Hospitals and waterworks that we supply need emergency power when the mains fails.
We want an open skid diesel generator set: engine, radiator and alternator on one frame.

1. Output of at least 400 kVA at power factor 0.8, 400/230 V, 50 Hz.
2. Carries its load within 15 s of a mains failure, after weeks at rest in a 5 °C room. Mains is present while it waits.
3. Runs at full output in a plant room at 40 °C.
4. At most 3,600 mm long, 1,700 mm wide and 2,200 mm high as delivered, over everything that stands out.
5. At most 4,000 kg dry. Our fork truck lifts it from the side and needs 80 mm clear under the frame. On site, riggers raise the alternator end on a 75 mm round bar.
6. Engine and alternator must part at the faces of our loan units. Housing SAE 1: bore 511.2, twelve M10 on 530.2. Flywheel SAE 14: recess 466.7, eight M12 on 438.15, seat 25.4 inside the housing face.
7. The site brings one cable per conductor (three phases and neutral) through an M63 gland, with a lug for two M12 bolts 40 mm apart.
8. The site supplies 24 V batteries, fuel tank, silencer, main breaker and controller.
9. Nobody may reach moving parts (ISO 13857) or touch the hot exhaust.
10. If one cylinder's valves or gas seal fail, a fitter with a 100 kg hoist repairs it on site without opening the other cylinders.
11. We must be able to supply spares for 20 years without depending on one engine or alternator builder.
12. 200 sets a year. Factory cost aim: 70,000 euros a set, with tooling paid back within three years.

## Design

**What 400 kVA asks of the shaft**

I rate the set at 450 kVA, which leaves an eighth in hand. That is 360 kW at power factor 0.8, and 450,000 / (1.732 × 400) = 650 A. With 21 kW of alternator losses the shaft has to deliver 381 kW. I ask for 390 kW at 1,500 rpm, or 2,480 N m. The fan takes an estimated 12 kW besides, so 450 kVA uses up all that the engine has, while the brief's 400 leaves over 30 kW. Four poles at that speed give 50 Hz.

Buying a complete engine and alternator is the quick way, but it ties twenty years of spares to one builder. So I draw both, and buy only units of kinds that several makers sell.

**Fitting the engine into 3,600 mm**

Even for the brief's 320 kW, about 340 at the shaft, an engine without turbochargers, at about 8 bar mean pressure, needs some 34 litres. With two turbochargers and a charge cooler I get by with 17.2 litres (bore 145, stroke 130, eight cylinders) at 18 bar.

An in-line six of the same volume and proportions has a cylinder pitch of about 204 instead of 185. Its block comes out some 480 longer than the V8's 820. The set then reaches 3,600 even if the frame's overhang behind the alternator is cut from about 220 to 100, with nothing to spare. The 90 degree V8 leaves over 350, and its vee holds the camshaft, injection pump and intake.

Firing at 130 bar puts 215 kN on each piston. Over the liner's 156 sealing land the lift is 248 kN, or 62 kN on each of four M16 bolts: 395 MPa. Class 12.9 can be tightened to about 139 kN a bolt, so the joint stays shut; the bolts' fatigue has still to be worked out. The wet liners are ductile iron with an 8.5 wall, and see about 120 MPa at the bore. The crankpin's shells take 215,000 / (90 × 35) = 68 MPa, which is high and needs a lining rated for it, and an endurance run.

**One cylinder at a time**

A head per bank would be fewer pieces, but one burnt valve would then open four cylinders. I give each cylinder its own head, gasket, rocker stand and cover. A solid iron block of the head's outline, 182 × 270 × 150, would weigh 53 kg, so the hoist has plenty in hand. The steel gasket seals the gas, and O-rings in it seal water and oil.

**The joint between the machines**

A two-bearing alternator needs its own coupling and careful alignment on the frame. The loan faces suit a single-bearing machine: two 2 mm steel discs bolt into the flywheel, the adaptor's 511.1 spigot centres in the housing, and one sealed 75 × 160 × 37 ball bearing carries the rear. The stator bore is 410 and the air gap 2.5. A brushless exciter with rotating diodes feeds the field, so there are no brushes to wear during test runs.

Because the two machines are bolted into one stiff body, six rubber mounts can carry them: two under the engine's front, four under the alternator. The engine, an estimated 1,400 kg, sits about 1,040 ahead of the rear mounts' middle, and the front mounts 1,380 ahead. Each front mount then carries 1,400 × 1,040 / 1,380 / 2 = 530 kg of its rated 600, to be checked by weighing with oil and coolant in; if it comes out higher, a stronger mount must go in.

**Frame, forks and bar**

Two 280 mm steel channels stand on 95 mm timbers, which gives the forks their room. At the radiator the frame steps down to 110 high. On full-height rails the core would begin at 493 above the floor, while the fan's lower edge is at 370. Stepped down, the core runs from 323 to 1,380, and its middle lies near the shaft's 830.

The rearmost cross tube is open from side to side with an 80.9 bore for the riggers' bar. Allowing three quarters of 4,000 kg there gives 15 kN a side, so a second plate, across the channel's open side, shares the load with the rail's web.

**Heat, and a cold start**

A 920 fan on the crank's nose pushes air through the charge cooler and then the radiator. Electric fans would load the output and add something that can fail to start. I buy the cores, rated at 70 and 200 kW.

Glow plugs would warm only the chambers and leave block and oil at 5 °C. Since mains is present at rest, I fit a 3 kW heater with a circulating pump, switched from a small box on the set, to hold the coolant near 40 °C. The 24 V starter turns the 124-tooth ring through 12 teeth.

A hose that slips off a plain stub could scald someone or spray diesel on hot parts. So the clipped coolant and fuel hoses, like those for charge air, go over a bead on each stub or pipe, 0.4 to 1.5 high by its size, and the clip sits behind it. The leak-off hoses are only pushed on, as they are open to the tank.

**Terminals**

Four copper bars of 50 × 6 carry 650 A at 2.2 A/mm². Alternate bars are longer, so each cable runs straight across from its gland. The gland panel is aluminium, because a steel sheet round single cores would heat.

**Keeping fingers out**

Belts and pulleys sit in a sheet box that ends 8 short of the fan's screen, since the engine moves on its rubber and the screen does not. The pulleys run about 20 inside its rim. That suits a slot of 8, but a wider one asks 80, and the engine's rocking widens it. So a collar must lap over the box, by an amount to be worked out from the engine's travel. It is screwed to the screen once both halves are in, as the box would stop a half that brought it along. The screen is blank over the damper, fine out to a radius of 300 and coarser beyond. Slotted sheet covers the exhaust manifolds and turbines toward the outside.

**What 200 a year pays for**

The cost aim settles the processes. Most castings and sheet pieces needed once a set are sand-cast, or laser-cut and folded, with no dies. Laminations are stamped, since the stator alone takes 330 / 0.5 = 660 a set. Block, heads, housings and sump are sand-cast, as a rule with 1.5 degrees of draft and 3 mm for machining. Rods, pistons and rocker covers come to 1,600 a year each, so these earn forging dies and a permanent mould. The rods' forgings get 6 degrees of draft.

I also let one shape serve twice. Four injection pipe shapes serve eight cylinders, because the far bank takes the same set turned half round. Engine brackets, alternator feet and fan guard halves repeat too. Turbochargers, injection pump, starter, filters, mounts, bearings and air cleaners are bought.

**Order of assembly**

1. Weld and paint the skid; fit the mounts.
2. Build the block: liners, camshaft, crank, pistons, then flywheel housing and flywheel, then heads and valve gear.
3. Fit intake, front plate, sump, pumps, gears and belts.
4. Build the alternator, couple it, add exhaust and turbochargers, and lower the pair onto the mounts.
5. Add terminal box, pipes, radiator, air cleaners, guards, heater and wiring; fill and test.

**Check against the brief**

The model below still lacks the belt collar, exhaust covers, turned dipstick tube, cross-pieces on the bars and unbolting cross tubes that I call for; all five hold up its release.

- Output: rated 450 kVA; to be tested on load.
- Load within 15 s from 5 °C: to be tested. The set charges the batteries only while it runs, so I must ask the buyer whether the site keeps them charged from the mains; if not, the set needs a mains charger.
- Full output at 40 °C: to be tested.
- Size: met. Length is 3,233 of 3,600 over the earth stud, width 1,545 of 1,700 over the timbers (about 1,420 without them), height 1,982 of 2,200 over the rain caps.
- Mass: met. The budget is 3,070 kg dry; my count of the pieces comes nearer 3,375, against 4,000 allowed, so it must be weighed.
- Fork room: met, 95 for 80. Bar: met, 80.9 bore for 75.
- SAE faces: met, at the given sizes.
- Cables: missed for straight lugs, though there are four M63 holes and two 13.5 holes at 40 in each bar. The holes lie along the bar and the cable comes in across it, so the site's lugs must be right-angled. Each bar needs a cross-piece with its holes in line with the cable; the gaps between phases have to be worked out.
- Site supplies: met. There are a battery tray with clamps, fuel unions, open exhaust elbows and a controller connector.
- Moving parts: missed at the belt box when the engine rocks; elsewhere met on the drawing; openings to be gauged on the first set.
- Hot exhaust: missed. The two outlet elbows stand out of their guards until the site lags them with its pipes, and the manifolds' guards are open underneath, where a hand can reach in, at their front ends, and by about 40 along the heads. The turbines' hoods are open toward the engine. Slotted hoods must cover the elbows, and slotted sheets all these openings; how hot these get is to be tested. The dipstick now draws out between the near manifold and the heads, so its tube must be turned to come out below the sheets.
- Single-cylinder repair: met for head, valves, injector and gasket, once the bank's manifolds are loosened and, for the front cylinders, the shelf with the air cleaners is off. Missed for piston rings, because of the sump (see below).
- Spares: met for what we draw. The turbochargers are a handed pair, which narrows the choice of supplier; a second source for them has to be confirmed before release.
- Cost: not costed. Die-free sheet and sand castings, shared shapes and bought units serve it. Nor is the tooling's payback within three years shown; both sums are due before release.

Two weak spots stay open. The sump can drop only about 130 before it meets the cross tubes, while the oil pickup hangs some 225 into it, so pistons need the engine raised, which is beyond a 100 kg hoist. The cross tubes under the sump must be made to unbolt, so that it can come right down. And with some 1,600 pieces, assembly is long; its hours belong in the costing.

design.py (build123d, millimetres) builds the pieces and their assembly, and ends with product, the parts list, where each made piece names the folder of its shop programs. Its other words: bodies: what moves as one, the first standing still; joins: how the copies of a body hold; joints: a tree, each at 0 in the pose drawn; loops: pins that close a linkage; couples: gears, screws, belts and cables; followers: pushed along until they touch; springs: their two ends; order: each copy with the way it comes from, and how far; show: about six seconds of the product at work; yearly: how many are made in a year; spec: the ratings, loads, sizes and flows of such a product; drives: what moves each axis; tools: tool points with their payload; harnesses: wires and cables with their ends, holds and runs, cut to length; fills: oil, gas, sand, potting or vacuum in a vessel, not drawn. Part 1 of 14:

FILE: design.py
"""Open skid diesel generator set, 450 kVA: twin-turbo V8, radiator and single-bearing alternator on a channel skid."""

from functools import cache
from math import acos, asin, atan2, cos, degrees, hypot, pi, radians, sin, sqrt, tan

from build123d import *


AXIS_Z = 830  # crank and rotor above the floor
NEAR, FAR = -1, 1
SIDES = (NEAR, FAR)
PRESS, TUBE_PRESS = 0.04, 0.08  # interference of pressed seats: for solid pieces, and for tubes and plugs
HUB_SHRINK, RING_SHRINK = 0.1, 0.35  # interference of what goes on hot: the rotor's hubs; the ring gear and the stator's shell
RUN, SLIDE = 0.1, 0.05  # play of plain bearings and of ground guides, off the shaft
DRAFT, FORGE_DRAFT = 1.5, 6  # degrees
CAST_R = 3  # fillet in the inside corners of castings and forgings
STOCK, GRIND = 3, 0.15  # left on castings for machining, and on hardened pieces for grinding
FLANGE_T, JOINT_T = 12, 0.5  # cast flanges with their gaskets; the gaskets
HEXAGON = {4: (7, 2.8, 3.2), 6: (10, 4, 5.2), 8: (13, 5.3, 6.8), 10: (16, 6.4, 8.4), 12: (18, 7.5, 10.8), 14: (21, 8.8, 12.8), 16: (24, 10, 14.8), 20: (30, 12.5, 18), 24: (36, 15, 21.5)}  # ISO 4017, ISO 4032: flats, head, nut
FLANGE_HEAD = {10: (15, 9.2, 22.3, 1.5)}  # DIN 6921: flats, head, flange and its edge
COARSE = {4: 0.7, 6: 1, 8: 1.25, 10: 1.5, 12: 1.75, 14: 2, 16: 2, 20: 2.5, 24: 3}
SCREW_KINDS = {"Bolt": ("ISO4017", None), "Cap screw": ("ISO4762", None), "Pan screw": ("ISO7045", None), "Sheet screw": ("TAPPING", None), "Flange bolt": ("hexagon flange bolt DIN 6921", "zinc steel"),
               "Bar bolt": ("hexagon bolt with captive conical spring washer DIN 6900-5", "zinc steel"),
               "Hot bolt": ("heat-resisting hexagon bolt, 1.4980 (A286),", "stainless steel"), "Hot stud": ("heat-resisting stud DIN 939, 1.4923, over all", "stainless steel")}
CONICAL_WASHER = {12: (27, 3)}  # pressed flat
CLEAR = {4: 4.5, 5.5: 6, 6: 6.6, 8: 9, 10: 11, 12: 13.5, 14: 15, 16: 17.5, 20: 22, 24: 25}
CLIP_W, CLIP_T = 12, 0.6  # hose clip's band
BEAD_H, BEAD_W = 1.5, 4  # on pipes and stubs for charge air, coolant and fuel, and lower on those under 30; the clip sits behind it

GREY, PALE, DARK, BLACK, BLUE = "#93a3ad paint", "#b4c0c7 paint", "#66747d paint", "#1d2024 paint", "#1259b5 paint"
ZINC, YELLOW_ZINC, BRIGHT = "zinc steel", "#a9a07a zinc steel", "ground steel"
RUBBER, RED_HOSE, FUEL_HOSE, GASKET = "black rubber", "#b5412f plastic", "#7d8588 plastic", "#4f5a58 plastic"
S235, DC01, IRON, DUCTILE, ALLOY = "mild steel S235", "steel DC01", "cast iron", "ductile iron", "aluminium A356"
JOINTING = "card"

# Skid
TIMBER, TIMBER_L = 95, 1510
TIMBER_AT = ((-888, 10), (1108, 45))
SKID_X, SKID_Y = 1600, 665  # half length, half width
RAIL_H, RAIL_W = 280, 95  # channel UPN 280
RAIL_T = 12  # one wall for web and flanges
RAIL_Y, RAIL_TOP = SKID_Y - RAIL_W, TIMBER + RAIL_H
STEP_X, LEDGE_H = -955, 110  # the rails step down under the radiator
RIB_T = 8
RIB_W = RAIL_W - RAIL_T
RIB_X = {NEAR: (-168, 68, 428, 748, 944), FAR: (428, 748, 944)}
LASHING_RIB_X, LASHING_HOLE_D, CORNER_HOLE_X = 1247, 40, 1555
ANGLE_RIB_X, ANGLE_RIB_FACE, ANGLE_RIB_T = (-730, -495), 36, 4
LEDGE_RIB_X = (-1408, -1195)
LIFT_X, TUBE_Z = 846, 263
TUBE_D, TUBE_BORE, TUBE_X = 88.9, 80.9, (-565, 100, LIFT_X)
LIFT_PLATE_Z = 198
FRONT_TUBE = (100, 4)  # square tube
WEB_HOLES = [(x, z) for x in (1178, 1302) for z in (210, 290)]
WEB_HOLE_D, END_HOLE, END_HOLE_D, SITE_EARTH = 14, (131, 199), 30, (-178, 182)
PAD_X, PAD_Y, PAD, PAD_HOLE = (-860, -612, LIFT_X, 1104), 628, 70, 18
PEDESTAL_X, PEDESTAL_W, PEDESTAL_T = -640, 205, 10
PEDESTAL_FOOT, PEDESTAL_HEAD = (573, 650), (402, 486)  # inner and outer y
PEDESTAL_Z, PEDESTAL_TOP_T = 660, 12
SLOT_RAIL_X, SLOT_RAIL_W, SLOT_RAIL_H, SLOT_RAIL_T = (412, 1240), 70, 35, 4
NUT_BAR = (190, 50, 12)  # slides in the slotted rail, and takes both bolts of a mount
MOUNT_D, MOUNT_H, MOUNT_BASE_T, MOUNT_HOLES = 90, 50, 4, 150
FRONT_MOUNT_Y, REAR_MOUNT_Y = 442, 605
BEARER_X, BEARER_W, BEARER_H, BEARER_T, BEARER_Y = (588, 895), 124, 50, 8, 628
BEARER_RELIEF = (10, 85)  # its legs are cut back over each mount, and leave it 14 of travel
BEARER_TIE_Y, BEARER_TIE_T, BEARER_TIE_HOLE = 505, 5, 48  # a plate closes the channel between the mounts; a socket passes it to each foot's nut
BEARER_TOP = RAIL_TOP + SLOT_RAIL_H + MOUNT_H + BEARER_T
TRAY_T, BATTERY_TRAY_T = 4, 3
HEATER_TRAY = (-360, 218, -640, -370)
BATTERY_TRAY = (-330, 218, 390, 652)
TAB_X, TAB_Y, TAB_HOLES = (-885, -352, 355), 660, ((14, 28), (-10, 62))
STRUT, STRUT_T, STRUT_MOUTH, STRUT_LOW = 41.3, 2.5, 22.2, 21  # strut channel 41 x 21
STAND_X, STAND_Z = (1040, 1330), (110, 1117)
STAND_BAR_X, STAND_BAR_Z = (965, 1395), (806, 1096)
BOND_STUD = (1540, 255)

# Engine: x from the middle main bearing, y and z from the crank's axis. In a bank's frame z runs up the cylinders and y toward the vee.
ENGINE_X = -300
BORE, STROKE = 145, 130
PITCH, BANK_ANGLE = 185, 45
ROD_L, ROD_W = 285, 40  # the banks are staggered by one rod's width
THROW_X, MAIN_X = [PITCH * k for k in (-1.5, -0.5, 0.5, 1.5)], [PITCH * k for k in (-2, -1, 0, 1, 2)]
THROW_ANGLE = (0, 90, 270, 180)
FIRES_AT = {NEAR: (45, 315, 495, 225), FAR: (675, 585, 405, 135)}  # crank angle by throw
MAIN_D, CRANKPIN_D, SHELL_T, JOURNAL_FILLET = 110, 90, 3, 2.5
NOTCH_X, NOTCH_D, NOTCH_L = 9, 6, 8  # for the shells' tangs
BULKHEAD, WEB_T, WEIGHT_R, WEB_R = 35, 32, 145, 58
# Rods and pistons act as 14.4 kg on each crankpin. The webs take half of their couple; a weight on the fan's spacer and holes in the flywheel take the rest.
COUPLE_ANGLE = degrees(atan2(THROW_X[2], THROW_X[3]))  # from the first throw toward the second
BOB_R, BOB_ANGLE, BOB_NECK, BOB_X = (78, 165), 130, 50, (-633, -616)
BALANCE_HOLE_D, BALANCE_HOLE_L, BALANCE_HOLE_R, BALANCE_HOLES, BALANCE_PITCH = 26, 50, 194, 9, 10
NOSE_D, NOSE_X, CRANK_FLANGE_D, CRANK_FLANGE_X = 80, -530, 150, 480
BLOCK_X, DECK, PAN_Z, PAN_Y, SKIRT_Y, VALLEY_Z = 410, 448, -140, 220, 188, 275
BANK_OUT, BANK_IN, BLOCK_WALL, RAIL_FLANGE_T = -110, 165, 12, 22
CHEST, CHEST_WINDOW, CHEST_DRAIN, DRAIN_D = (114, 153, 255, 430), (-66, 42, 118, 153), (30, 131), 16  # the pushrods' room, its windows in the deck, its drains
TAPPET_GALLERY, TAPPET_GALLERY_D = (152, 228), 10  # across and up the bank
JET_D, JET_PRESS, JET_TUBE_D, JET_SEAT_L, JET_X, JET_LINE = 6, 0.025, 6.5, 11, 28, [(172, 176), (157, 169), (127, 187), (55, 135), (55, 166)]  # cools the piston
JET_BORE, FEED_D = 2.5, 1.2  # at 4 bar the jets take 35 l/min and the tappets 20; bearings, turbochargers, gears and injection pump 51 more, of the pump's 130
DIPSTICK_AT, DIPSTICK_LEAN, DIPSTICK_TUBE_D, DIPSTICK_TUBE, DIPSTICK_SEAT_L = (46, -188, -60), 40, 12, (-24, 190), 52
DIPSTICK_PLUG_D, DIPSTICK_PLUG_L = 9.5, 15
EYE_AT, EYE_D, EYE_L = (381, 86), 20, 30  # lifting eyes, on the free end of each deck
DOWEL_D, DOWEL_L, DOWEL_AT, FLYWHEEL_DOWEL = 10, 24, (125, -125), (62, 22.5)
DOWEL_SEAT_D = DOWEL_D - PRESS / 2  # P7, in the block and the stator
SENDER_D, SENDER_L, TAP_D, FINE_PITCH, TAP_DEPTH = 14, 36, 16, 1.5, 14
BAY_ROOF, JACKET_Z, BAFFLE_Z = 200, (228, 428), (344, 352)  # the baffle parts each jacket, so that coolant leaves by way of the heads
MAIN_CAP_Y, MAIN_CAP_H, MAIN_BOLT_Y, MAIN_BOLT_Z = 105, 95, 84, -80
LINER_D, LINER_FLANGE_D, LINER_FLANGE_T, LINER_L = 165, 176, 10, 253
LINER_PILOT_D, LINER_LEAD = 167, 3.5  # the seals pass freely through the upper seats, and enter the lower one by a cone
FIRE_LAND_D, FIRE_LAND_H = 156, 0.05  # the liner stands proud of the deck here, and bites into the gasket
LINER_SEAL_Z, LINER_CORD, LINER_GROOVE = (208, 219), 3.7, (5.4, 158.6)  # square-section rings; width and root of their grooves
WRIST_D, WRIST_BORE, WRIST_L, SMALL_END_W, SKIRT_L = 55, 25, 120, 40, 50
BOWL_R, BOWL_DEPTH, CIRCLIP_GROOVE = 42, 24, (58, 2.15)  # groove DIN 472
CROWN, SKIRT_ROOM = DECK - ROD_L - STROKE / 2, (BORE + 4, ROD_L - STROKE / 2 - SKIRT_L - 4)
RING_Z, RING_H, OIL_RING_H, RING_DEPTH, RING_ROOT_D = (78, 66, 52), 3, 5, 5.5, 132  # two gas rings and an oil-control ring
RING_GROOVES = [(z, z + height) for z, height in zip(RING_Z, (RING_H, RING_H, OIL_RING_H))]
OIL_RING_LAND, OIL_RING_SLOT, OIL_RING_SLOTS, EXPANDER_D = 0.5, (22, 1.2), 10, 2.4
LAND_PLAY, SKIRT_PLAY = (1.2, 0.9, 0.7), (0.3, 0.5)  # cold, off the diameter: over each ring, as the crown grows 0.9 at 300 C; at the skirt's foot and top
RING_DRAIN_D, RING_DRAIN_L, RING_DRAIN_ANGLES = 3.5, 14, (-14, 0, 14, 166, 180, 194)  # scraped oil runs back from the lowest groove
BIG_END_Y, BIG_END_H, ROD_BOLT_Y, SHANK_W, BUSH_D = 69, 36, 58, 34, 60
SERRATION_Y, SERRATION_PITCH, SERRATION_H, SERRATIONS = 53, 3, 1.5, 4  # they locate the cap on its rod
GASKET_T, HEAD_H, HEAD_X, HEAD_OUT = 2, 150, 91, -105
HEAD_BOLT_AT, HEAD_BOLT_Z, HEAD_BOLT_SEAT = [(x, y) for x in (-76, 76) for y in (-78, 78)], 122, 26
WATER_UP, WATER_UP_D, WATER_DOWN, WATER_HOLE_D = (51, -89), 18, ((-46, 93), (46, 93)), 12  # into each head under its exhaust port, and out on the other side
VENT_AT, VENT_D, VENT_SEAT_D, VENT_DEPTH, VENT_RAIL, VENT_END_X = (78, 112), 8, 18, 14, (180, 138), -417  # air and steam leave each head at its highest corner, for the radiator's top tank
BLEED_D, OIL_DOWN, OIL_DOWN_D = 4, (-48, -88), 10  # air rises through the baffle; oil falls from the rocker box to the crankcase
DECK_CORD, DECK_SEAL_D, CHEST_SEAL_OUT = 2.5, 22, 4  # O-rings lie in the head gasket, squeezed 20%; the largest stands so far outside the pushrods' window
DECK_SEAL_AT = [WATER_UP, *WATER_DOWN, (-WATER_UP[0], WATER_UP[1])]  # the last lies round the oil drain
PORT_D, PORT_Z, INLET_X = 42, 57, 36
HEAD_WATER, HEAD_WATER_Z, CORE_HOLE_D, PUSHROD_WINDOW = (83, -96, 116), (14, 112), 20, (-55, 2, 126, 146)
INJECTOR_STEPS, QUILL_D, QUILL_Z, QUILL_SEAT = ((7, 30), (17, 100)), 10, 60, 26  # the union's quill seats on the injector's side
GLAND_NUT_D, KEY_BALL_D, KEY_BALL_Z = 22, 3, 94  # a nut holds the injector down; a ball in a slot keeps its inlet toward the quill
NOZZLE_WASHER, INJECTOR_SEAL, INJECTOR_SEAL_Z = (16, 2), (14, 2), 80  # copper against the gas; an O-ring, squeezed 20%, between leak-off and rocker box
COVER_OUTLINE = [(-36, -76), (42, -76), (66, -34), (58, 40), (16, 150), (-8, 169), (-72, 169), (-80, 140), (-80, -34)]
COVER_FOOT = [(-31, -69), (37, -69), (59, -30), (52, 39), (10, 146), (-10, 162), (-67, 162), (-73, 139), (-73, -30)]
COVER_RIDGE = [(-22, -22), (32, -22), (40, -12), (36, 36), (21, 88), (11, 98), (-26, 98), (-33, 88), (-30, -12)]
COVER_FLANGE_T, COVER_H, COVER_WALL, COVER_BOSS_H = 9, 54, 4, 20
COVER_BOLT_AT = ((-68, -33), (54, -36), (-34, 158))
ROCKER_WELL, WELL_Z = [(-53, -26), (47, -26), (47, 36), (7, 138), (-4, 148), (-56, 148), (-56, 122), (-53, 104)], 125
WELL_GUTTER, CORNER_DRAIN, COVER_LAND = (-47, 38, -26, -16), (-26, -59), [(-84, 34), (-53, 62), (-53, 94), (-84, 122)]  # the cover seals inside of the head bolt under its rim
GEAR_MODULE, CRANK_TEETH, CAM_TEETH, PUMP_TEETH = 4, 32, 64, 32
CAM_Z = GEAR_MODULE * (CRANK_TEETH + CAM_TEETH) / 2
PUMP_Z = CAM_Z + GEAR_MODULE * PUMP_TEETH
CAM_JOURNAL_D, CAM_NOSE_D, CAM_NECK_D = 70, 40, 50
THRUST_T, THRUST_R, THRUST_SCREW_AT = 5.9, 46, (42, -66)  # the plate between front journal and gear leaves the camshaft 0.2 of end float
CAM_END_X, CAM_VENT_D, CAM_VENT_R = BLOCK_X - 3, 5, 25.5  # its rear end is free to grow, and the room behind it drains through the last journal
LOBE_BASE, LOBE_NOSE, LOBE_FLANK, LOBE_LIFT, LOBE_W = 24, 11, 56, 8, 14  # radii of a three-arc cam, which touches its tappet 13.6 off centre at most
VALVE_X, PUSHROD_X = {"inlet": -42, "exhaust": 33}, {"inlet": -44, "exhaust": -8}
INJECTOR_X = sum(VALVE_X.values()) / 2
FULL_LIFT_AT = {"exhaust": 250, "inlet": 470}  # crank degrees after firing
ROCKER_HUB = {"inlet": (-47, -27), "exhaust": (-5, 17)}
STAND_SPAN, STAND_FOOT = (-52, 22), (ROCKER_HUB["inlet"][1] + RUN, ROCKER_HUB["exhaust"][0] - RUN)
PUSHROD_Y = CAM_Z * sin(radians(BANK_ANGLE))
ROCKER_Y, ROCKER_Z, ROCKER_SHAFT_D, ROCKER_HUB_D = 78, 141, 18, 28
STAND_W, STAND_ROOF, STAND_TOP, STAND_TENON = 32, 17, 24, 3  # its middle leg stands in a slot of the head
VALVE_D, STEM_D, VALVE_L, INSERT_D, INSERT_H = 50, 10, 144, 54, 9
PAD_R, BALL_R = 12, 4.7  # the rocker's pad rolls on the valve; the adjuster's ball lies in the pushrod
PAD_AT = (0.5 - ROCKER_Y, VALVE_L + PAD_R - ROCKER_Z)
SPRING_D, SPRING_WIRE, SPRING_Z, SPRING_L, SPRING_FREE, SPRING_COILS = 38, 4.5, 86, 46, 57, 4  # 300 N shut, 590 N open
COLLET_CONE = ((6.5, -5), (8.5, 5))
TAPPET_D, TAPPET_L, TAPPET_FLOOR, TAPPET_WAIST, WAIST_D, WAIST_R = 32, 90, 72, (58, 70), 26, 1.5
PUSHROD_D, PUSHROD_BORE, PUSHROD_L = 12, 4, 353  # oil rises through tappet, pushrod and adjuster to the rocker
SOCKET_R, FOOT_R, CUP_R, CUP_DEPTH = 8, 7.8, 5, 3  # the pushrod stands in a ball socket, and ends in a cup
GUIDE_D, GUIDE_Z, ADJUSTER_D, ADJUSTER_L, ADJUSTER_BOSS = 16, (56, 104), 10, 21, (0, 10)
PLATE_X, GEAR_X, PUMP_GEAR_X, GEAR_COVER_X = -420, (-474, -448), (-448, -426), -490
CRANK_KEY, CRANK_KEY_X, GEAR_KEY, GEAR_KEY_X = (22, 14, 70), -486, (12, 8, 40), -449
PUMP_SPIGOT_D = 70  # centres the injection pump's drive in the front plate
PUMP_FACE_X, PUMP_PILOT_D, PUMP_NOSE, PUMP_EAR_R, PUMP_SWING = -194, 60, (32, 26), 56, 6  # the pump plugs into its drive, and swings so many degrees each way for timing
PUMP_BELLY_D, PUMP_PAD_X, PUMP_PAD_Y, PUMP_PAD_Z = 80, (240, 380), 40, 283  # the pump clears the cast vee by 5; a foot on a milled pad carries its tail
PUMP_FOOT_T, PUMP_FOOT_AT, PUMP_FOOT_PLAY = 6, (280, 24), 2  # the foot is set to the pump, by slots and a wide hole on the pump's axis
PUMP_OIL_X, PUMP_OIL_Z, PUMP_DRAIN_D, PUMP_DRAIN_DROP = 360, 362, 9, 24  # gallery oil enters the pump's tail, and leaves through the drive's bearings for the gear case
KEYWAY, KEY_PLAY = {CRANK_KEY: (9, 5.4), GEAR_KEY: (5, 3.3)}, 0.02  # DIN 6885: depth in shaft and hub; play in the hub, JS9
KEYWAY_R, KEY_CHAMFER = 0.5, 0.6  # in the corners of the hubs' keyways; on the keys' backs
BELL_X, HOUSING_X, BELL_D, HOUSING_FOOT, HOUSING_WALL = 470, 600, 580, (-178, 178, -160, 240), 16
REAR_SEAL_D, FRONT_SEAL_D, PULLEY_HUB_D, PINION_ROOM_D, FLYWHEEL_WEB = 180, 120, 100, 70, 30
SAE_BORE, SAE_CIRCLE = 511.2, 530.2  # SAE 1 housing
DISC_D, DISC_CIRCLE, DISC_INSET = 466.7, 438.15, 25.4  # SAE 14 flywheel
RING_TEETH, PINION_TEETH, RING_X, RING_BORE = 124, 12, (516, 538), 456
PINION_ANGLE, PINION_THROW, PINION_X, SPLINE_D, SPLINE_ROOT_D = 215, 24, (BELL_X - 11, RING_X[0] - 4), 16, 13  # six splines ISO 14
RING_THINNING, PINION_THINNING, TOOTH_LEAD, STARTER_PILOT_L = 0.2, 0.6, 3, 19  # backlash 0.8; the teeth are bevelled where they meet
SUMP_Z, SUMP_WALL, SUMP_FLOOR, SUMP_MOUTH = -390, 7, (-270, 370, 175), (-402, 384)
SILL_L, SILL_H, SILL_BOLT_AT, SUMP_BOSS_H = 22, 24, (399, 55), 47  # sills on suction neck and flywheel housing close the main caps' slot, and carry the sump's joint across it
DRAIN_X, DRAIN_BOSS_H = 300, 18
GALLERY_Z, GALLERY_D, OIL_WAY_D, OIL_HOLE_D, PASSAGE_DEPTH, BRANCH_DEPTH = 254, 20, 22, 8, 28, 12  # 106 l/min run at 2.9 m/s in the grooves and 4.6 in the drillings
PUMP_PASSAGE_DEPTH = 22  # the short groove from the pump leaves 8 of iron at the front main bolt's thread: 3.5 m/s
OIL_WAY_PAST, DRILL_POINT = 2, 0.3  # the drillings end just past the cross holes, their points 8 from the water duct
GEAR_JET_D, GEAR_JET_AT = 1.5, ((0, GALLERY_Z), (109, 126))  # through the front plate, into the pump gears' mesh and onto the cam gear's teeth: 2 l/min each
OIL_WAY_Y, TO_COOLER, FROM_COOLER = 171, (-240, -24), (-212, 10)  # x and z of the cooler's oil ports
OIL_PUMP_D, OIL_INLET, OIL_INLET_AT, OIL_OUTLET_AT = 184, (62, 21), (0, -74), (74, 18)
SUCTION_D, SUCTION_BORE, SUCTION_Y, SUCTION_LINE = 30, 27, 18, [(-386, 0, -114), (-296, 0, -280), (-170, 0, -280), (-170, 0, -350)]  # two pipes pass between sump and crank web: 1.9 m/s
SUCTION_NECK, SUCTION_NECK_X = [(56, -56), (56, -108, 10), (MAIN_CAP_Y - SLIDE, -108), (MAIN_CAP_Y - SLIDE, PAN_Z, 0)], (-390, -353)
DUCT_W, DUCT_T, DUCT_ACROSS, DUCT_X = 34, 20, -81, MAIN_X[1:3]  # cored coolant ducts, 6 m/s
BRIDGE_DUCT_W, BRIDGE_DUCT_AT, BRIDGE_DUCT_X = 44, (-76, 203), 391  # takes half of the flow to the near bank, 4.7 m/s
BRACKET_W, BRACKET_PAD, BRACKET_PAD_W, BRACKET_FACE, BRACKET_T = 90, (215, 345), 140, BANK_OUT - 14, 16

# Front end of the engine, in the engine's frame
GEAR_ROOM = [(98, -103), (103, 65), (140, 135), (140, 250), (74, 335), (62, 391)]
PLATE_OUTLINE = [(86, 413), (180, 330), (330, 330), (400, 275), (550, 275), (550, 100), (470, 50), (365, 20), (365, -255), (190, -255), (150, -155), (-220, -155), (-220, 60), (-380, 195), (-490, 195), (-490, 250), (-350, 262), (-310, 330), (-180, 330), (-86, 413)]
SPOT_FACE_D = 13.5  # clears the fillet under each screw of the gear cover
PULLEY_D, PULLEY_X, NOSE_WASHER_D = 200, (-548, -498), 95
BELT_W, BELT_H, BELT_PITCH_H = 13, 8, 3.3  # V-belt section A
WATER_PUMP_AT, WATER_PULLEY_D, WATER_BELT_X, WATER_OUT_AT = (275, -170), 130, -510, (260, -8)
SHIMS_D, SHIMS_T = 84, 4  # between the halves of the water pump's pulley
CHARGER_AT, CHARGER_D, CHARGER_PULLEY_D, CHARGER_BELT_X = (445, 165), 144, 80, -535
CHARGER_EAR, CHARGER_EAR_T, CHARGER_SWING = 90, 16, (-6, 13)  # it swings on its lower ear, out to tighten the belt and in to change it
CHARGER_END, CHARGER_STUDS = -395, {"B+": (8, (425, 135)), "B-": (6, (465, 135))}
BELT_GUARD_Y, BELT_GUARD_X, BELT_GUARD_T, BELT_POST_Z, BELT_POST_L = 545, (-557, -492), 2, (132, 203), 110
BELT_GUARD_LINE = [(384, 366), (BELT_GUARD_Y - BELT_GUARD_T, 217), (BELT_GUARD_Y - BELT_GUARD_T, 119), (438, -114)]  # where its sides are folded
# Back, rim and far strip box the belts in, up to 8 from the fan's screen; ISO 13857 asks 20 from such a slot to what runs.
BELT_RIM_LINE = [(434, -117), (298, -280, 89), (-373, 41, 124), (312, 200), (382, 366)]
BELT_SPACER_D, BELT_SPACER_WALL, BELT_SPACER_AT, BELT_VENTS = 16, 3, ((345, -75), (370, 280), (-205, -75)), ((365, 11), (-20, 6))  # vents: middle and count, across and up
SHUTTER, SHUTTER_SCREW_Y, SHUTTER_TRAVEL = (336, 410, 98, 232), 355, 10  # closes the charger's slot in the back, and follows it
THERMOSTAT_AT, OUTLET_D, COOLANT_X, TOP_PIPE_Y = (269, 269), 44, -456, 325
COOLANT_D, HOSE_WALL, VENT_WALL, COOLANT_WALL = 56, 4, 5, 6
WATER_PIPE_D, WATER_PIPE_X, WATER_HOSE_Y, BYPASS_X, BYPASS_Y, FILTER_HOSE_X, FILTER_HOSE_Z = 42, -530, 156, -470, (269, 315), -505, (234, 210)
FAN_X, FAN_D, FAN_BLADES, FAN_CIRCLE = -750, 920, 8, 114
SPACER_D, SPACER_WAIST, SPACER_NECK_L, SPACER_BORE, SPACER_X = 146, 76, 10, 56, (FAN_X, FAN_X + 20, PULLEY_X[0] - 22, PULLEY_X[0] - 8)
FAN_PILOT_D, DAMPER_BORE, DAMPER_HUB_D, PILOT_L = 72, 66, 170, 5  # they centre fan, spacer and damper
DAMPER_BOLT_ANGLES = (50, 130, 225, 315)  # uneven, so that the balance weight fits one way only
COOLANT_FILTER_AT = (-500, -430, 200)
FILLER_D, FILLER_LINE = 40, [(-462, -108, -20), (-462, -415, -20), (-462, -455, 20)]
FILLER_SEAT_D, FILLER_SEAT_L = 39.5, 30
COOLER_X, COOLER_Y, COOLER_Z, OIL_FILTER_AT = (-265, 60), (205, 345), (-40, 28), ((-205, 288), (-85, 288))
COOLER_BOSS_X, COOLER_GRIP = (-232, -25), 147  # its upper bolts pass right through it
CAN_SPIGOT_D, CAN_BORE, CAN_INLET_R, CAN_INLET_D, CAN_T, CAN_PLATE_T = 20, 14, 24, 8, 1, 4  # spin-on filters: in by a ring of holes, out by the spigot
PUMP_END_X, PUMP_TAIL_Y, PUMP_TAIL_Z, FILTER_TAIL_Y, FUEL_BORE = 250, 30, (322, 354), 112, 10
HEATER_TAP, DRAIN_TAP, BREATHER_TAP, OIL_TAP = (-140, SKIRT_Y + 4, 0), (324, SKIRT_Y + 4, -30), (BLOCK_X, 145, 336), (426, 100, 240)
TEMPERATURE_TAP, PRESSURE_TAP_Y, PICKUP_ANGLE, PICKUP_GAP = (BLOCK_X, 262, 262), -62, -24, 0.7
OIL_PIPE_D, LEAK_D, LEAK_Y = 10, 10, 180
LEAK_BORE, LEAK_STRETCH = 1.5, 0.4  # drillings for the leak-off; its hoses are stretched over their tails
SEPARATOR, SEPARATOR_TAIL_X = (56, 116, 16), 98  # on each breather: diameter, length, and height of its axis over the inlet
STARTER_AT, SOLENOID_AT, STARTER_BOLT_AT = (-285, -190), (-312, -122), ((-268, -97), (-222, -255))
STARTER_STUD_X, START_STUD = (178, 195), (-300, -94)
STARTER_FLANGE = [(-195, -110), (-255, -68), (-300, -100), (-290, -200), (-245, -288), (-186, -262), (-182, -150)]
FILTER_PAD_Z, FUEL_FILTER_X, FUEL_FILTER_Y, FUEL_HEAD_Z, FUEL_BRACKET_X, FUEL_BRACKET_T = 296, 655, 68, 605, 586, 8
UNION_AT, UNION_Z, INJECTION_D, INJECTION_BORE, INJECTION_TOP, OUTLET_X, OUTLET_Z = (58, 140), 153, 6, 2, 578, (-140, -60, 20, 100), 452
CONE_TIP_D, CONE_D, CONE_L, CONE_STUB, UNION_NUT, UNION_RISE = 4.5, 9, 5, (-10, 2.5), (-7, 9), 25  # 60 degree cones, ISO 2974; the threaded stub and the nut reach so far from the cone's tip
PIPE_CLIP_W, PIPE_CLIP_T, PIPE_CLIP_TAB, PIPE_CLIP_REACH = 15, 2, 4, 15  # rubber-lined clips: band with its lining; both its ends; from the pipe to the bolt
INJECTION_CLIP_Y = 195  # clipped here, no injection pipe rings below 165 Hz

# Exhaust, in the engine's frame
LOG_Y, LOG_Z, LOG_D, LOG_BORE = 495, 222, 72, 60
LOG_HOLE_D = (16, 13, 13, 16)  # by port: at 650 C the outer flanges slide 2.1 under their sleeves, and the inner ones 0.7
STUD_L, STUD_END, STUD_SLEEVE, SLEEVE_NUT_H = 30, 12, (22, 10.5, 8), 16  # the studs grow with heat as the iron does; the nuts' sleeves give them length to stretch
ELBOW_OUT, ELBOW_DROP, ELBOW_R, ELBOW_FLANGE_D, ELBOW_FLANGE_T = 66, 92, 52, 142, 10
TURBO_X, TURBO_Z, TURBO_FLANGE_X, TURBO_BOLTS_AT = 605, 292, 500, 35
TURBINE_OUT, COMPRESSOR_Y, COMPRESSOR_IN, TURBO_BORE = -53, 125, 185, 84  # along the shaft, from the turbine's middle
BOOST_FROM, BOOST_STUB, BOOST_D, COMPRESSOR_D = (-20, 45), 85, 60, 96
BOOST_TUBE, BOOST_SEAT_L, HOT_TUBE, HOT_SEAT_L = (63.5, 52.3), 25, (88.9, 79.9), 36  # outside and bore; seats and beads are cut on their ends and deburred
TURBO_LUGS, TURBO_OIL_Y, TURBO_OIL_Z = (-38, 38, 125), 76, 48
RETURN_D, RETURN_BORE, RETURN_TAP_D, RETURN_Y = 22, 19, 26, 72  # a straight steel drain falls by 30 degrees from each bearing housing to the block
RETURN_NECK, RETURN_SOCKET, RETURN_L = 32, (14, 62), 314  # an elbow: from its face to its knee, and on to its socket's floor and mouth; the tube slides back in one to leave the other
OIL_PIPE_X, OIL_PIPE_Z, PIPE_STAY_AT, PIPE_STAY_W, PIPE_STAY_T, OIL_CLIP_TAB = 402, 460, 127, 40, 4, 6  # the feed crosses each deck's end, and is clipped to a stay there
GUARD_Y, GUARD_T, GUARD_Z, GUARD_BOLT_Z = 570, 1.5, (150, 286), (165, 265)
GUARD_TOP, GUARD_BOTTOM = (520, 338), (522, 114)
GUARD_X = {NEAR: (-290, 127, 447), FAR: (-362, 78, 447)}
GUARD_FIELDS = {NEAR: (((-150, 4), (22, 3)), ((228, 3), (345, 3))), FAR: (((-265, 3), (-70, 4)), ((178, 3), (325, 4)))}  # middle and columns of each field of slots
GUARD_SLOT, GUARD_PITCH = (25, 8), (32, 14)
TURBO_GUARD = [(-157, -135), (135, -135, 135), (135, 135, 135), (-48, 135, 100), (-157, 40)]
TURBO_HOOD_W = 135

# Intake, in the product's frame
INTAKE_AT, INTAKE_D, INTAKE_X = (212, 524), 80, (-400, 348)  # across and up the bank; its ends, in the engine
INTAKE_PAD_T, INTAKE_PAD = 8, [(24, 8), (48, 8), (68, 50), (62, 80), (-22, 142), (-42, 122), (4, 50)]  # flange on each head
CROSSOVER = [(70, 417), (185, 473), (268, 473), (268, 568), (172, 568), (172, 545), (62, 493)]
CROSSOVER_L, BALANCE_R, EAR_T, DUCT_WALL, COLLECTOR_END = 80, 48, 10, 5, -150
DUCT_GASKET_T, INTAKE_EAR_T, INTAKE_HOLE_D = 1, 14, 10  # each manifold can shift 1 on its heads
INTAKE_ENDS = INTAKE_X[0] + DUCT_GASKET_T, INTAKE_X[1] - DUCT_GASKET_T
CHARGE_D, CHARGE_Z, COLLECTOR_X, COLLECTOR_Z = 84, 1370, 148, 1255
STAY_D, STAY_Z = 22, 1239  # it carries the collector, and its thrust of 890 N, to the fuel filters' bracket
COOLER_STUB_Y, COOLER_STUB_Z, COOLER_STUB_X = 125, 1445, -1140
CLEANER_Y, CLEANER_Z, CLEANER_D, CLEANER_X = 264, 1644, 354, (-690, -322)
NECK_X, NECK_D, NECK_Z = -410, 150, 1890
CAP_D, CAP_Z = 352, (1898, 1950, 1982)
STRAP_X, STRAP_W, STRAP_FOOT_Y = (-640, -514), 30, 125
SHELF_X, SHELF_Y, SHELF_Z, SHELF_T, SHELF_BOSS_X = (-680, -475), 428, 1422, 8, (-366, -186)
AIR_BORE, AIR_ROOT, AIR_CREST, AIR_PITCH, AIR_FOOT_Y, AIR_JOINT_X = 104, 114, 126, 19, 245, 5
AIR_SLIT = (5, 14)  # four in the socket of each air elbow, which a band clamps on the compressor

# Alternator: x from the flywheel housing's face, y and z from the shaft's axis
BARREL_R, SHELL_WALL, BARREL_X = 337, 8, (236, 805)
SHELL_R = BARREL_R - SHELL_WALL
SHIELD_X, TIE_R, TIE_D, TIE_L, TIE_DEPTH, TIES = 838, 320, 14, 640, 30, 8
SCREEN_X, SCREEN_R, SCREEN_T, SCREEN_SLOT, SCREEN_BOLT_ANGLES = (18, 220), 335, 1.5, (19, 8), (-84, 84)
SPIGOT_L, ADAPTOR_FLANGE_T, LEAD_WINDOW = 6, 16, (700, 785, 100)
FOOT_W, FOOT_T, FOOT_Y, FOOT_BOLT_Y = 102, 10, (190, 340), 296
FOOT_SOLE, FOOT_TOP = BEARER_TOP - AXIS_Z, -195
CORE_X, STATOR_BORE, CORE_BACK_R, AIR_GAP = (360, 690), 410, 306, 2.5
CORE_PIN_X = 560, 600, 640  # dowels through the shell into the top and bottom lands: 37 kN m besides the shrink fit's 14, against 22 of a short circuit
SLOTS, SLOT_W, SLOT_R, END_TURN_R, END_TURN_L = 48, 14, (208, 250), 272, 78
POLE_W, SHOE_W, POLE_ROOT, SHOE_R, FIELD_BUILD = 130, 220, 108, 160, 40
ROTOR_SEAT_D, HUB_SEAT_D, EXCITER_SEAT_D, HUB_X, ROTOR_NOSE, ROTOR_END = 130, 110, 70, 110, -28, 1000
HUB_KEY, CORE_KEY, EXCITER_KEY = (28, 16, 110), (32, 18, 280), (20, 12, 90)
ROTOR_KEYS = {"Hub key": (HUB_KEY, 46, HUB_SEAT_D), "Core key": (CORE_KEY, sum(CORE_X) / 2, ROTOR_SEAT_D), "Exciter key": (EXCITER_KEY, 945, EXCITER_SEAT_D)}
KEYWAY |= {HUB_KEY: (10, 6.4), CORE_KEY: (11, 7.4), EXCITER_KEY: (7.5, 4.9)}
LEAD_BORE, LEAD_BORE_X, LEAD_SLANT = 20, 790, 45  # the field's leads pass under the bearing inside the shaft
DAMPER_BAR_D, DAMPER_R, DAMPER_PITCH, DAMPER_PLATE_T, WEDGE_L = 10, 190, 18, 3, 240
HUB_D, HUB_FLANGE_D, HUB_FLANGE_T, BEARING_CAP_D, BEARING_CAP_BORE = 160, 216, 28, 196, 93
DISC_T, HUB_CIRCLE = 2, 180
ROTOR_FAN_D, ROTOR_FAN_BORE, ROTOR_FAN_X, ROTOR_FAN_BLADES = 550, 126, (110, 195), 13
AIR_GUIDE_BORE, AIR_GUIDE_R, AIR_GUIDE_T, AIR_GUIDE_X = 416, 274, 2, (ROTOR_FAN_X[1] + 4, 245)  # the fan draws through its eye, and so through the machine
BEARING, BEARING_X, WAVE_GAP = (75, 160, 37), 815, 2  # 6315
EXCITER_X, EXCITER_D, EXCITER_BORE, EXCITER_POLES, EXCITER_SLOTS, EXCITER_END_L = (892, 942), 330, 222, 10, 24, 18
EXCITER_LIP = (13, 6)  # width and height, on the shield's four posts; bored with the bearing's seat, they centre the exciter's stator
CROSSING_R = 126  # where the exciter's field wire passes from pole to pole
DIODE_X, CARRIER_D, CARRIER_T, CARRIER_HUB_D, DIODE_R, DIODE_PITCH, DIODE_H, PHASE_HOLE = 975, 218, 20, 100, 68, 20, 30, (10, 28)
BOX_X, BOX_Y, BOX_Z, BOX_T = (500, 1072), 277, (201, 678), 2
BOX_SEAM_Z, GRILLE_LAP, LID_LIP, SADDLE_X, SADDLE_T, SADDLE_TOP = 300, 8, 30, 370, 8, 312
COWL_KNEE, COWL_KEEL = -96, (91, -282)
LOUVRE_W, LOUVRE_H, LOUVRE_PITCH = 16, 8, 20
SADDLE_SCREW_AT, SIDE_SCREWS = ((517, 225), (705, 225)), ((858, 225), (1052, 225), (517, 345), (1052, 345))
BRIDGE_X, BRIDGE_Z, BRIDGE_T = (560, 836), 480, 3
BAR_W, BAR_T, BAR_X, BAR_PITCH, INSULATOR_X, INSULATOR_H = 50, 6, (555, 970), 100, (600, 810), 50
LONG_BAR_END = 1015  # every other bar is longer, so that each cable runs from its gland straight across to its bar
LEAD_X, SENSE_X = 642, 567  # bolts for the stator's leads and screws for the regulator's
LUG_W, LUG_D, LUG_RISE, LUG_BARREL, LUG_TURN = 28, 20, 10.5, (22, 50), 45  # tube lugs 120 mm2 M12; the upper ones are turned aside
CT, CT_X, CT_WINDOW, CT_TERMINAL_PITCH = (85, 105, 35), 860, (50.6, 10.6), 24  # current transformers: width, height, depth; CT window for a bar 50x10
METERING_AT, METERING_D, METERING_L = (985, 345), 20, 24  # socket for the switchboard's meters
OUTPUT_GLANDS = [(x, z) for z in (460, 556) for x in (BAR_X[1] - 60, LONG_BAR_END - 20)]  # the upper pair to the tops of the nearer bars, the lower pair under the others
PHASE_AMPS, ROTOR_AMPS, FIELD_VOLTS, FIELD_OHMS, AUXILIARY_VOLTS = 650, 54, 52, 17.5, 92  # at full load: output, rotor, exciter's field, regulator's supply
REGULATOR_AT, REGULATOR, BOARD_T = (680, 395), (140, 100), 1.6

# Radiator, charge cooler, shroud and fan guard
COLUMN_X, COOLER_SIDE_X = (-1505, -1350), (-1350, -1205)
RADIATOR_Y, COLUMN_T, COLUMN_LIP_Y, COLUMN_TOP = 607, 3, 648, 1512  # inside of the webs
RADIATOR_FOOT_X, RADIATOR_FOOT_Y, RADIATOR_FOOT_T = (-1530, -1322), 628, 8
STIFFENER_T, COLUMN_Z = 6, TIMBER + LEDGE_H + RADIATOR_FOOT_T
DUCT_HOLE_Z = range(370, 1400, 150)
TANK_X, TANK_H, TANK_T, TOP_TANK_Z = (-1502, -1352), 110, 3, 1380
CORE_DEPTH, CORE_TUBES, TUBE_PITCH = 110, 60, 20  # coarse tubes without their fins
COOLER_SIDE_Z, AIR_TANK_X, AIR_TANK_H = (315, 1388), (-1338, -1217), 90
SHROUD_X, SHROUD_Z, SHROUD_FLATS, SHROUD_T = (-1197, -1032), 520, (290, 165), 2
FAN_GAP, FAN_GUARD_R, FAN_GUARD_X, FAN_GUARD_T, FAN_MESH, BAND_SLOT = 10, 490, -865, 2, (30, 26), (28, 30)
FINE_MESH, FINE_MESH_R = (12, 10), (192, 300)  # the screen is blank over the damper, and fine until its coarse openings are 120 from it, ISO 13857
COLLAR_X = (-58, 100)  # from the shroud's face: the collar rings three quarters of the blades' tips, and keeps the guard's openings 120 from them, ISO 13857
LEVEL_X, LEVEL_Y, LEVEL_Z, LEVEL_D, LEVEL_SWITCH_Z, LEVEL_SWITCH_L = -1452, -694, (290, 1398), 28, 1118, 75
RADIATOR_CAP_Y, FILLER_NECK_H, TANK_STUB_L, SOCKET_D, SOCKET_L = -20, 24, 45, 20, 20
TANK_DRAIN_AT, TANK_VENT_AT, VENT_STUB_L = (440, -36), (20, 40), 30
VENT_HOSE_AT = (-740, 1446)  # x and z where it crosses the engine; from there it rises all the way to the tank

# Coolant preheater
HEATER_X, HEATER_Y, HEATER_Z, HEATER_T = (-212, 160), -500, 535, 3
HEATER_SHAPE = [(80, -65), (80, 50), (50, 80)]  # half of the jacket, about the tank's axis
HEATER_TANK_D, HEATER_BORE = 127, 16
HEATER_IN, HEATER_IN_L, HEATER_OUT, HEATER_OUT_Z, JACKET_T = (30, -25), 40, (-165, -35), 112, 1.5
ELEMENT_SOCKET = (60, 48, 14)  # outside, thread and length
CIRCULATOR_AT, CIRCULATOR_L, RISER_X, RISER_TOP = (-70, -488, 662), 130, -205, 785

# Preheater's control box: x along the set, y up, z out of the door, from the middle of its back
CONTROL_AT, CONTROL_W, CONTROL_H, CONTROL_D, CONTROL_T, DOOR_D = (745, -420, 850), 380, 300, 140, 2, 17
DOOR_LAP, RIM_H, RIM_W = 1.5, 22, 20  # the door laps over a rim that stands out of the case
SEAL_T, SEAL_W, SEAL_SQUEEZE = 5, 10, 1.5  # foam
DOOR_EARTH_AT = 95, -35
LAMP_AT, COUNTER_AT, LOCK_AT = ((-95, -103), (6, -103), (107, -103)), (10, 94), (-145, -4)
DOOR_SCREW_AT = [(x, y) for x in (-67, 61) for y in (-15, 112)]
HINGE_Y, HINGE_D, SWITCH_AT = (-100, 100), 8, (-75, 45)
POST, POST_T, POST_Y, POST_FOOT_W, POST_FOOT_T = 25, 2, -503, 54, 8
POST_L = CONTROL_AT[2] - CONTROL_H / 2 - BEARER_TOP - POST_FOOT_T
TERMINAL_W, WIRING_PLATE_H, WIRING_PLATE_T = 6.2, 50, 1

# Cable clips and earth bond
CABLE_CLIP_W, CABLE_CLIP_T, LUG_T = 12, 1, 3
LEAD_D, SIGNAL_D, HEATER_CABLE_D, CIRCULATOR_CABLE_D, LOOM_D, FOOT_LOOM_D, BATTERY_PAIR_D = 7, 5.5, 11, 10.5, 16, 18, 26.6
LOOM_CLIP_ANGLES, START_CLIP_ANGLES = (40, 95), (-92, -172)
TRAY_CLIP_AT, BEARER_CLIP_Y = (150, -596), 220
FRAME_EARTH_AT = (240, -200)
BATTERY_CLAMP_X, BATTERY_CLAMP_Y, CONNECTOR_Y = (110, 170), 560, 60
POST_CLAMP_H, CHARGE_STUD_Y, FUSE_H = 20, -30, 11


# ---------------------------------------------------------------- Features

ADD, CUT, KEEP = Mode.ADD, Mode.SUBTRACT, Mode.INTERSECT
HERE, UPSIDE_DOWN = Location(), Rot(180, 0, 0)
UP, DOWN, FRONT, REAR, OUTWARD, TO_VIEWER = (0, 0, 1), (0, 0, -1), (-1, 0, 0), (1, 0, 0), (0, 1, 0), (0, -1, 0)
HALF_TURN = {NEAR: Rot(0, 0, 180), FAR: HERE}  # turns what is drawn for the far side to either side


def polar(radius, angle):
    return radius * cos(radians(angle)), radius * sin(radians(angle))


def ring_of(radius, count, start=0):
    return [polar(radius, start + 360 * k / count) for k in range(count)]


def row_of(count, pitch, middle=0):
    return [middle + (k - (count - 1) / 2) * pitch for k in range(count)]


def facing(point, way):
    """A frame at the point, with z along the way."""
    return Location(Plane(origin=point, z_dir=way))


def way_of(frame, way=UP):
    return tuple(round(v, 6) for v in (frame * Pos(way)).position - frame.position)


def point_of(frame, point=(0, 0, 0)):
    return tuple(round(v, 4) for v in (frame * Pos(point)).position)


def on_side(side, points):
    return [(x, side * y, z) for x, y, z in points]


def bent_line(points, radii, closed=False):
    """Straights through the points, with a tangent arc at each corner that has a radius."""
    points, corners, edges = [Vector(p) for p in points], [], []
    for k, (corner, radius) in enumerate(zip(points, radii)):
        if radius and (closed or 0 < k < len(points) - 1):
            back, on = (points[k - 1] - corner).normalized(), (points[(k + 1) % len(points)] - corner).normalized()
            half = acos(back.dot(on)) / 2
            corners.append((corner + back * (radius / tan(half)), corner + (back + on).normalized() * (radius / sin(half) - radius), corner + on * (radius / tan(half))))
        else:
            corners.append((corner,))
    for k, corner in enumerate(corners):
        if len(corner) == 3:
            edges.append(Edge.make_three_point_arc(*corner))
        following = corners[(k + 1) % len(corners)][0]
        if (closed or k < len(corners) - 1) and (following - corner[-1]).length > 1e-6:
            edges.append(Edge.make_line(corner[-1], following))
    return Wire(edges)


def outline(corners, radius=0):
    """A closed outline through corners (u, v) or (u, v, radius)."""
    return bent_line([c[:2] for c in corners], [c[2] if len(c) > 2 else radius for c in corners], closed=True)


def oblong(u0, u1, v0, v1, radius=0):
    (u0, u1), (v0, v1) = sorted((u0, u1)), sorted((v0, v1))
    return outline([(u0, v0), (u1, v0), (u1, v1), (u0, v1)], radius)


def circle(d, u=0, v=0):
    return Wire.make_circle(d / 2, Plane(origin=(u, v, 0)))


def both_halves(corners):
    """The corners, then their mirror images across u = 0."""
    return [*corners, *[(-c[0], *c[1:]) for c in reversed(corners) if c[0]]]


def folded(line, thickness, radius=None):
    """The section of sheet bent along the line, which is one face; the metal lies to its left. The radius is the inside one."""
    radius, points = radius or thickness, [Vector(p[:2]) for p in line]
    runs = [(b - a).normalized() for a, b in zip(points, points[1:])]
    this, other = [], []
    for given, point, before, after in zip(line, points, [runs[0], *runs], [*runs, runs[-1]]):
        turn, inside = before.cross(after).Z, given[2] if len(given) > 2 else radius
        across = point + Vector(0, 0, 1).cross(before + after) * (thickness / (1 + before.dot(after)))
        radii = (0, 0) if abs(turn) < 1e-9 else (inside + thickness, inside) if turn > 0 else (inside, inside + thickness)
        this.append((point.X, point.Y, radii[0]))
        other.append((across.X, across.Y, radii[1]))
    return this + other[::-1]


def prism(axis, shape, start, end, mode=ADD, holes=()):
    """Extrudes an outline along X (drawn in y, z), Y (x, z) or Z (x, y)."""
    plane, way = {"X": (Plane.YZ, Vector(1, 0, 0)), "Y": (Plane.XZ, Vector(0, 1, 0)), "Z": (Plane.XY, Vector(0, 0, 1))}[axis]
    sketch = Face(shape if isinstance(shape, Wire) else outline(shape), list(holes))
    add(Solid.extrude(Pos(way * start) * plane.location * sketch, way * (end - start)), mode=mode)

def drafted(axis, shape, start, *ends, mode=ADD, angle=DRAFT, edge=0):
    """Extrudes an outline from the parting to each end, narrowing by the draft; edge rounds the far rim."""
    frame = {"X": Pos(start, 0, 0) * Plane.YZ.location, "Y": Pos(0, start, 0) * Plane.XZ.location, "Z": Pos(0, 0, start)}[axis]
    sketch = Face(shape if isinstance(shape, Wire) else outline(shape))
    for end in ends:
        half = Solid.extrude_taper(sketch if sketch.normal_at().Z > 0 else -sketch, (0, 0, abs(end - start)), angle)
        half = half.fillet(edge, half.faces().sort_by(Axis.Z)[-1].edges()) if edge else half
        add(frame * (half if (end > start) != (axis == "Y") else half.mirror(Plane.XY)), mode=mode)


def slab(x0, x1, y0, y1, z0, z1, mode=ADD):
    prism("Z", oblong(x0, x1, y0, y1), z0, z1, mode)


def disc(axis, d, start, end, at=(0, 0), mode=ADD, bore=0):
    prism(axis, circle(d, *at), start, end, mode, [circle(bore, *at)] if bore else ())


def turned(axis, profile, at=(0, 0), mode=ADD):
    """Revolves corners (radius, along) or (radius, along, fillet) about an axis through the point."""
    frame = {"X": Pos(0, *at) * Rot(0, 90, 0), "Y": Pos(at[0], 0, at[1]) * Rot(-90, 0, 0), "Z": Pos(*at, 0)}[axis]
    add(frame * Solid.revolve(Plane.XZ.location * Face(outline(profile)), 360, Axis.Z), mode=mode)


def drilled(axis, d, start, end, at):
    """A blind hole, with the drill's point beyond its end."""
    turned(axis, [(0, start), (d / 2, start), (d / 2, end), (0, end + DRILL_POINT * d * (1 if end > start else -1))], at, CUT)


def stepped(start, *steps, bore=0):
    """The profile of a shaft or sleeve from steps (diameter, up to)."""
    profile = [(bore / 2, start)]
    for d, end in steps:
        profile += [(d / 2, start), (d / 2, end)]
        start = end
    return [*profile, (bore / 2, start)]


def pipe(points, d, bend=0, bore=0, mode=ADD):
    """Sweeps a round bar or tube along straights and bends."""
    sketch = facing(points[0], Vector(points[1]) - Vector(points[0])) * Face(circle(d), [circle(bore)] if bore else [])
    add(Solid.sweep(sketch, bent_line(points, [bend] * len(points))), mode=mode)


def bead(d, end, inward):
    """The hose bead on the end of a pipe: a ramp to push the hose over, and a steep back. On thin tube it is rolled, and the hollow inside it is left off."""
    rim = d / 2 + min(BEAD_H, d / 20)
    with Locations(facing(end, inward)):
        turned("Z", [(d / 2 - 1, 0), (rim, BEAD_W - 1.5), (rim, BEAD_W - 0.7), (d / 2 - 1, BEAD_W)])


def sharp_corners(solid, hollow):
    """The edges at which two faces meet in a sharp hollow, or in a sharp ridge."""
    flanks = {}
    for face in solid.faces():
        for edge in face.edges().filter_by(lambda edge: edge.length > 0.01):
            flanks.setdefault(edge, []).append((face.normal_at(edge @ 0.5), (edge % 0.5) * (1 if hollow else -1)))
    return [edge for edge, ((this, along), *others) in flanks.items() if others and this.cross(along).dot(others[0][0]) > sin(radians(20))]


def blend(builder, radius=CAST_R, where=lambda middle: True, core=False):
    """Fillets the inside corners of a casting or forging; on a core, it rounds the edges that form them."""
    fillet([edge for edge in sharp_corners(builder.part, not core) if where(edge @ 0.5)], radius)


def pan(length, width, height, thickness):
    """Sheet on z = 0 with four flanges folded up."""
    for axis, across, along in (("Y", length / 2, width / 2), ("X", width / 2, length / 2)):
        prism(axis, folded([(-across, height), (-across, 0), (across, 0), (across, height)], thickness), 2 * thickness - along, along - 2 * thickness)


def gear_outline(teeth, module, phase=0, backlash=0.3):
    """Involute teeth of 20 degrees, the first with its middle at the phase angle."""
    pitch = module * teeth / 2
    base, tip, root = pitch * cos(radians(20)), pitch + module, pitch - 1.25 * module
    involute = lambda r: degrees(tan(acos(base / r)) - acos(base / r))
    half = lambda r: 90 / teeth - degrees(backlash / 2 / pitch) + involute(pitch) - involute(max(r, base))
    flank, edges = (max(base, root), (max(base, root) + tip) / 2, tip), []
    for middle in [phase + 360 * k / teeth for k in range(teeth)]:
        for hand in (-1, 1):
            edges.append(Edge.make_three_point_arc(*[polar(r, middle + hand * half(r)) for r in flank]))
            if base > root:
                edges.append(Edge.make_line(*[polar(r, middle + hand * half(r)) for r in (root, base)]))
        edges.append(Edge.make_three_point_arc(*[polar(tip, middle + k * half(tip)) for k in (-1, 0, 1)]))
        edges.append(Edge.make_three_point_arc(*[polar(root, middle + a) for a in (half(root), 180 / teeth, 360 / teeth - half(root))]))
    return Wire(edges)


def plate(shape, thickness, holes=()):
    with BuildPart() as flat:
        prism("Z", shape, 0, thickness, holes=holes)
    return flat.part


def sleeve(d, bore, length):
    with BuildPart() as tube:
        disc("Z", d, 0, length, bore=bore)
    return tube.part


def hose_stub(d, bore, length):
    """A sleeve with a hose bead on its free end."""
    with BuildPart() as stub:
        disc("Z", d, 0, length, bore=bore)
        bead(d, (0, 0, length), DOWN)
    return stub.part


def bent_tube(points, d, bore, bend):
    with BuildPart() as tube:
        pipe(points, d, bend, bore)
    return tube.part


def other_hand(piece):
    with BuildPart() as twin:
        mirror(piece, about=Plane.XZ)
    return twin.part


# ---------------------------------------------------------------- Parts list, screws and steps

PIECES, PLACES, JOINS, LINES = {}, {}, [], {}


def listed(name, entry, places):
    """Enters a piece and its places in the parts list, and gives the names of these copies."""
    PIECES.setdefault(name, entry)
    before = len(PLACES.setdefault(name, []))
    PLACES[name] += [places] if isinstance(places, Location) else places
    return [f"{name}-{k + 1}" for k in range(before, len(PLACES[name]))]


def made(name, material, finish, places, **more):
    return listed(name, {"folder": name.lower().replace(" ", "_"), "material": material, "finish": finish, **more}, places)


def bought(name, sold_as, material, finish, places, **more):
    return listed(name, {"bought": sold_as, "material": material, "finish": finish, **more}, places)


def copies(*names):
    """Names of copies; a piece's name stands for all of its copies."""
    return [copy for name in names for copy in ([f"{name}-{k + 1}" for k in range(len(PLACES[name]))] if name in PLACES else [name])]


def place_of(copy):
    name, _, number = copy.rpartition("-")
    return PLACES[name][int(number) - 1]


def placed(name, piece):
    return [place * piece for place in PLACES[name]]


def join(how, these, those):
    """Joins each of these copies to its share of those."""
    these, those = [copies(v) if isinstance(v, str) else copies(*v) for v in (these, those)]
    JOINS.extend([copy, those[k * len(those) // len(these)], how] for k, copy in enumerate(these))


def thread(d, start, end, male=False, pitch=None):
    return {"male": male, "d": d, "pitch": pitch or COARSE[d], "from": start, "to": end}
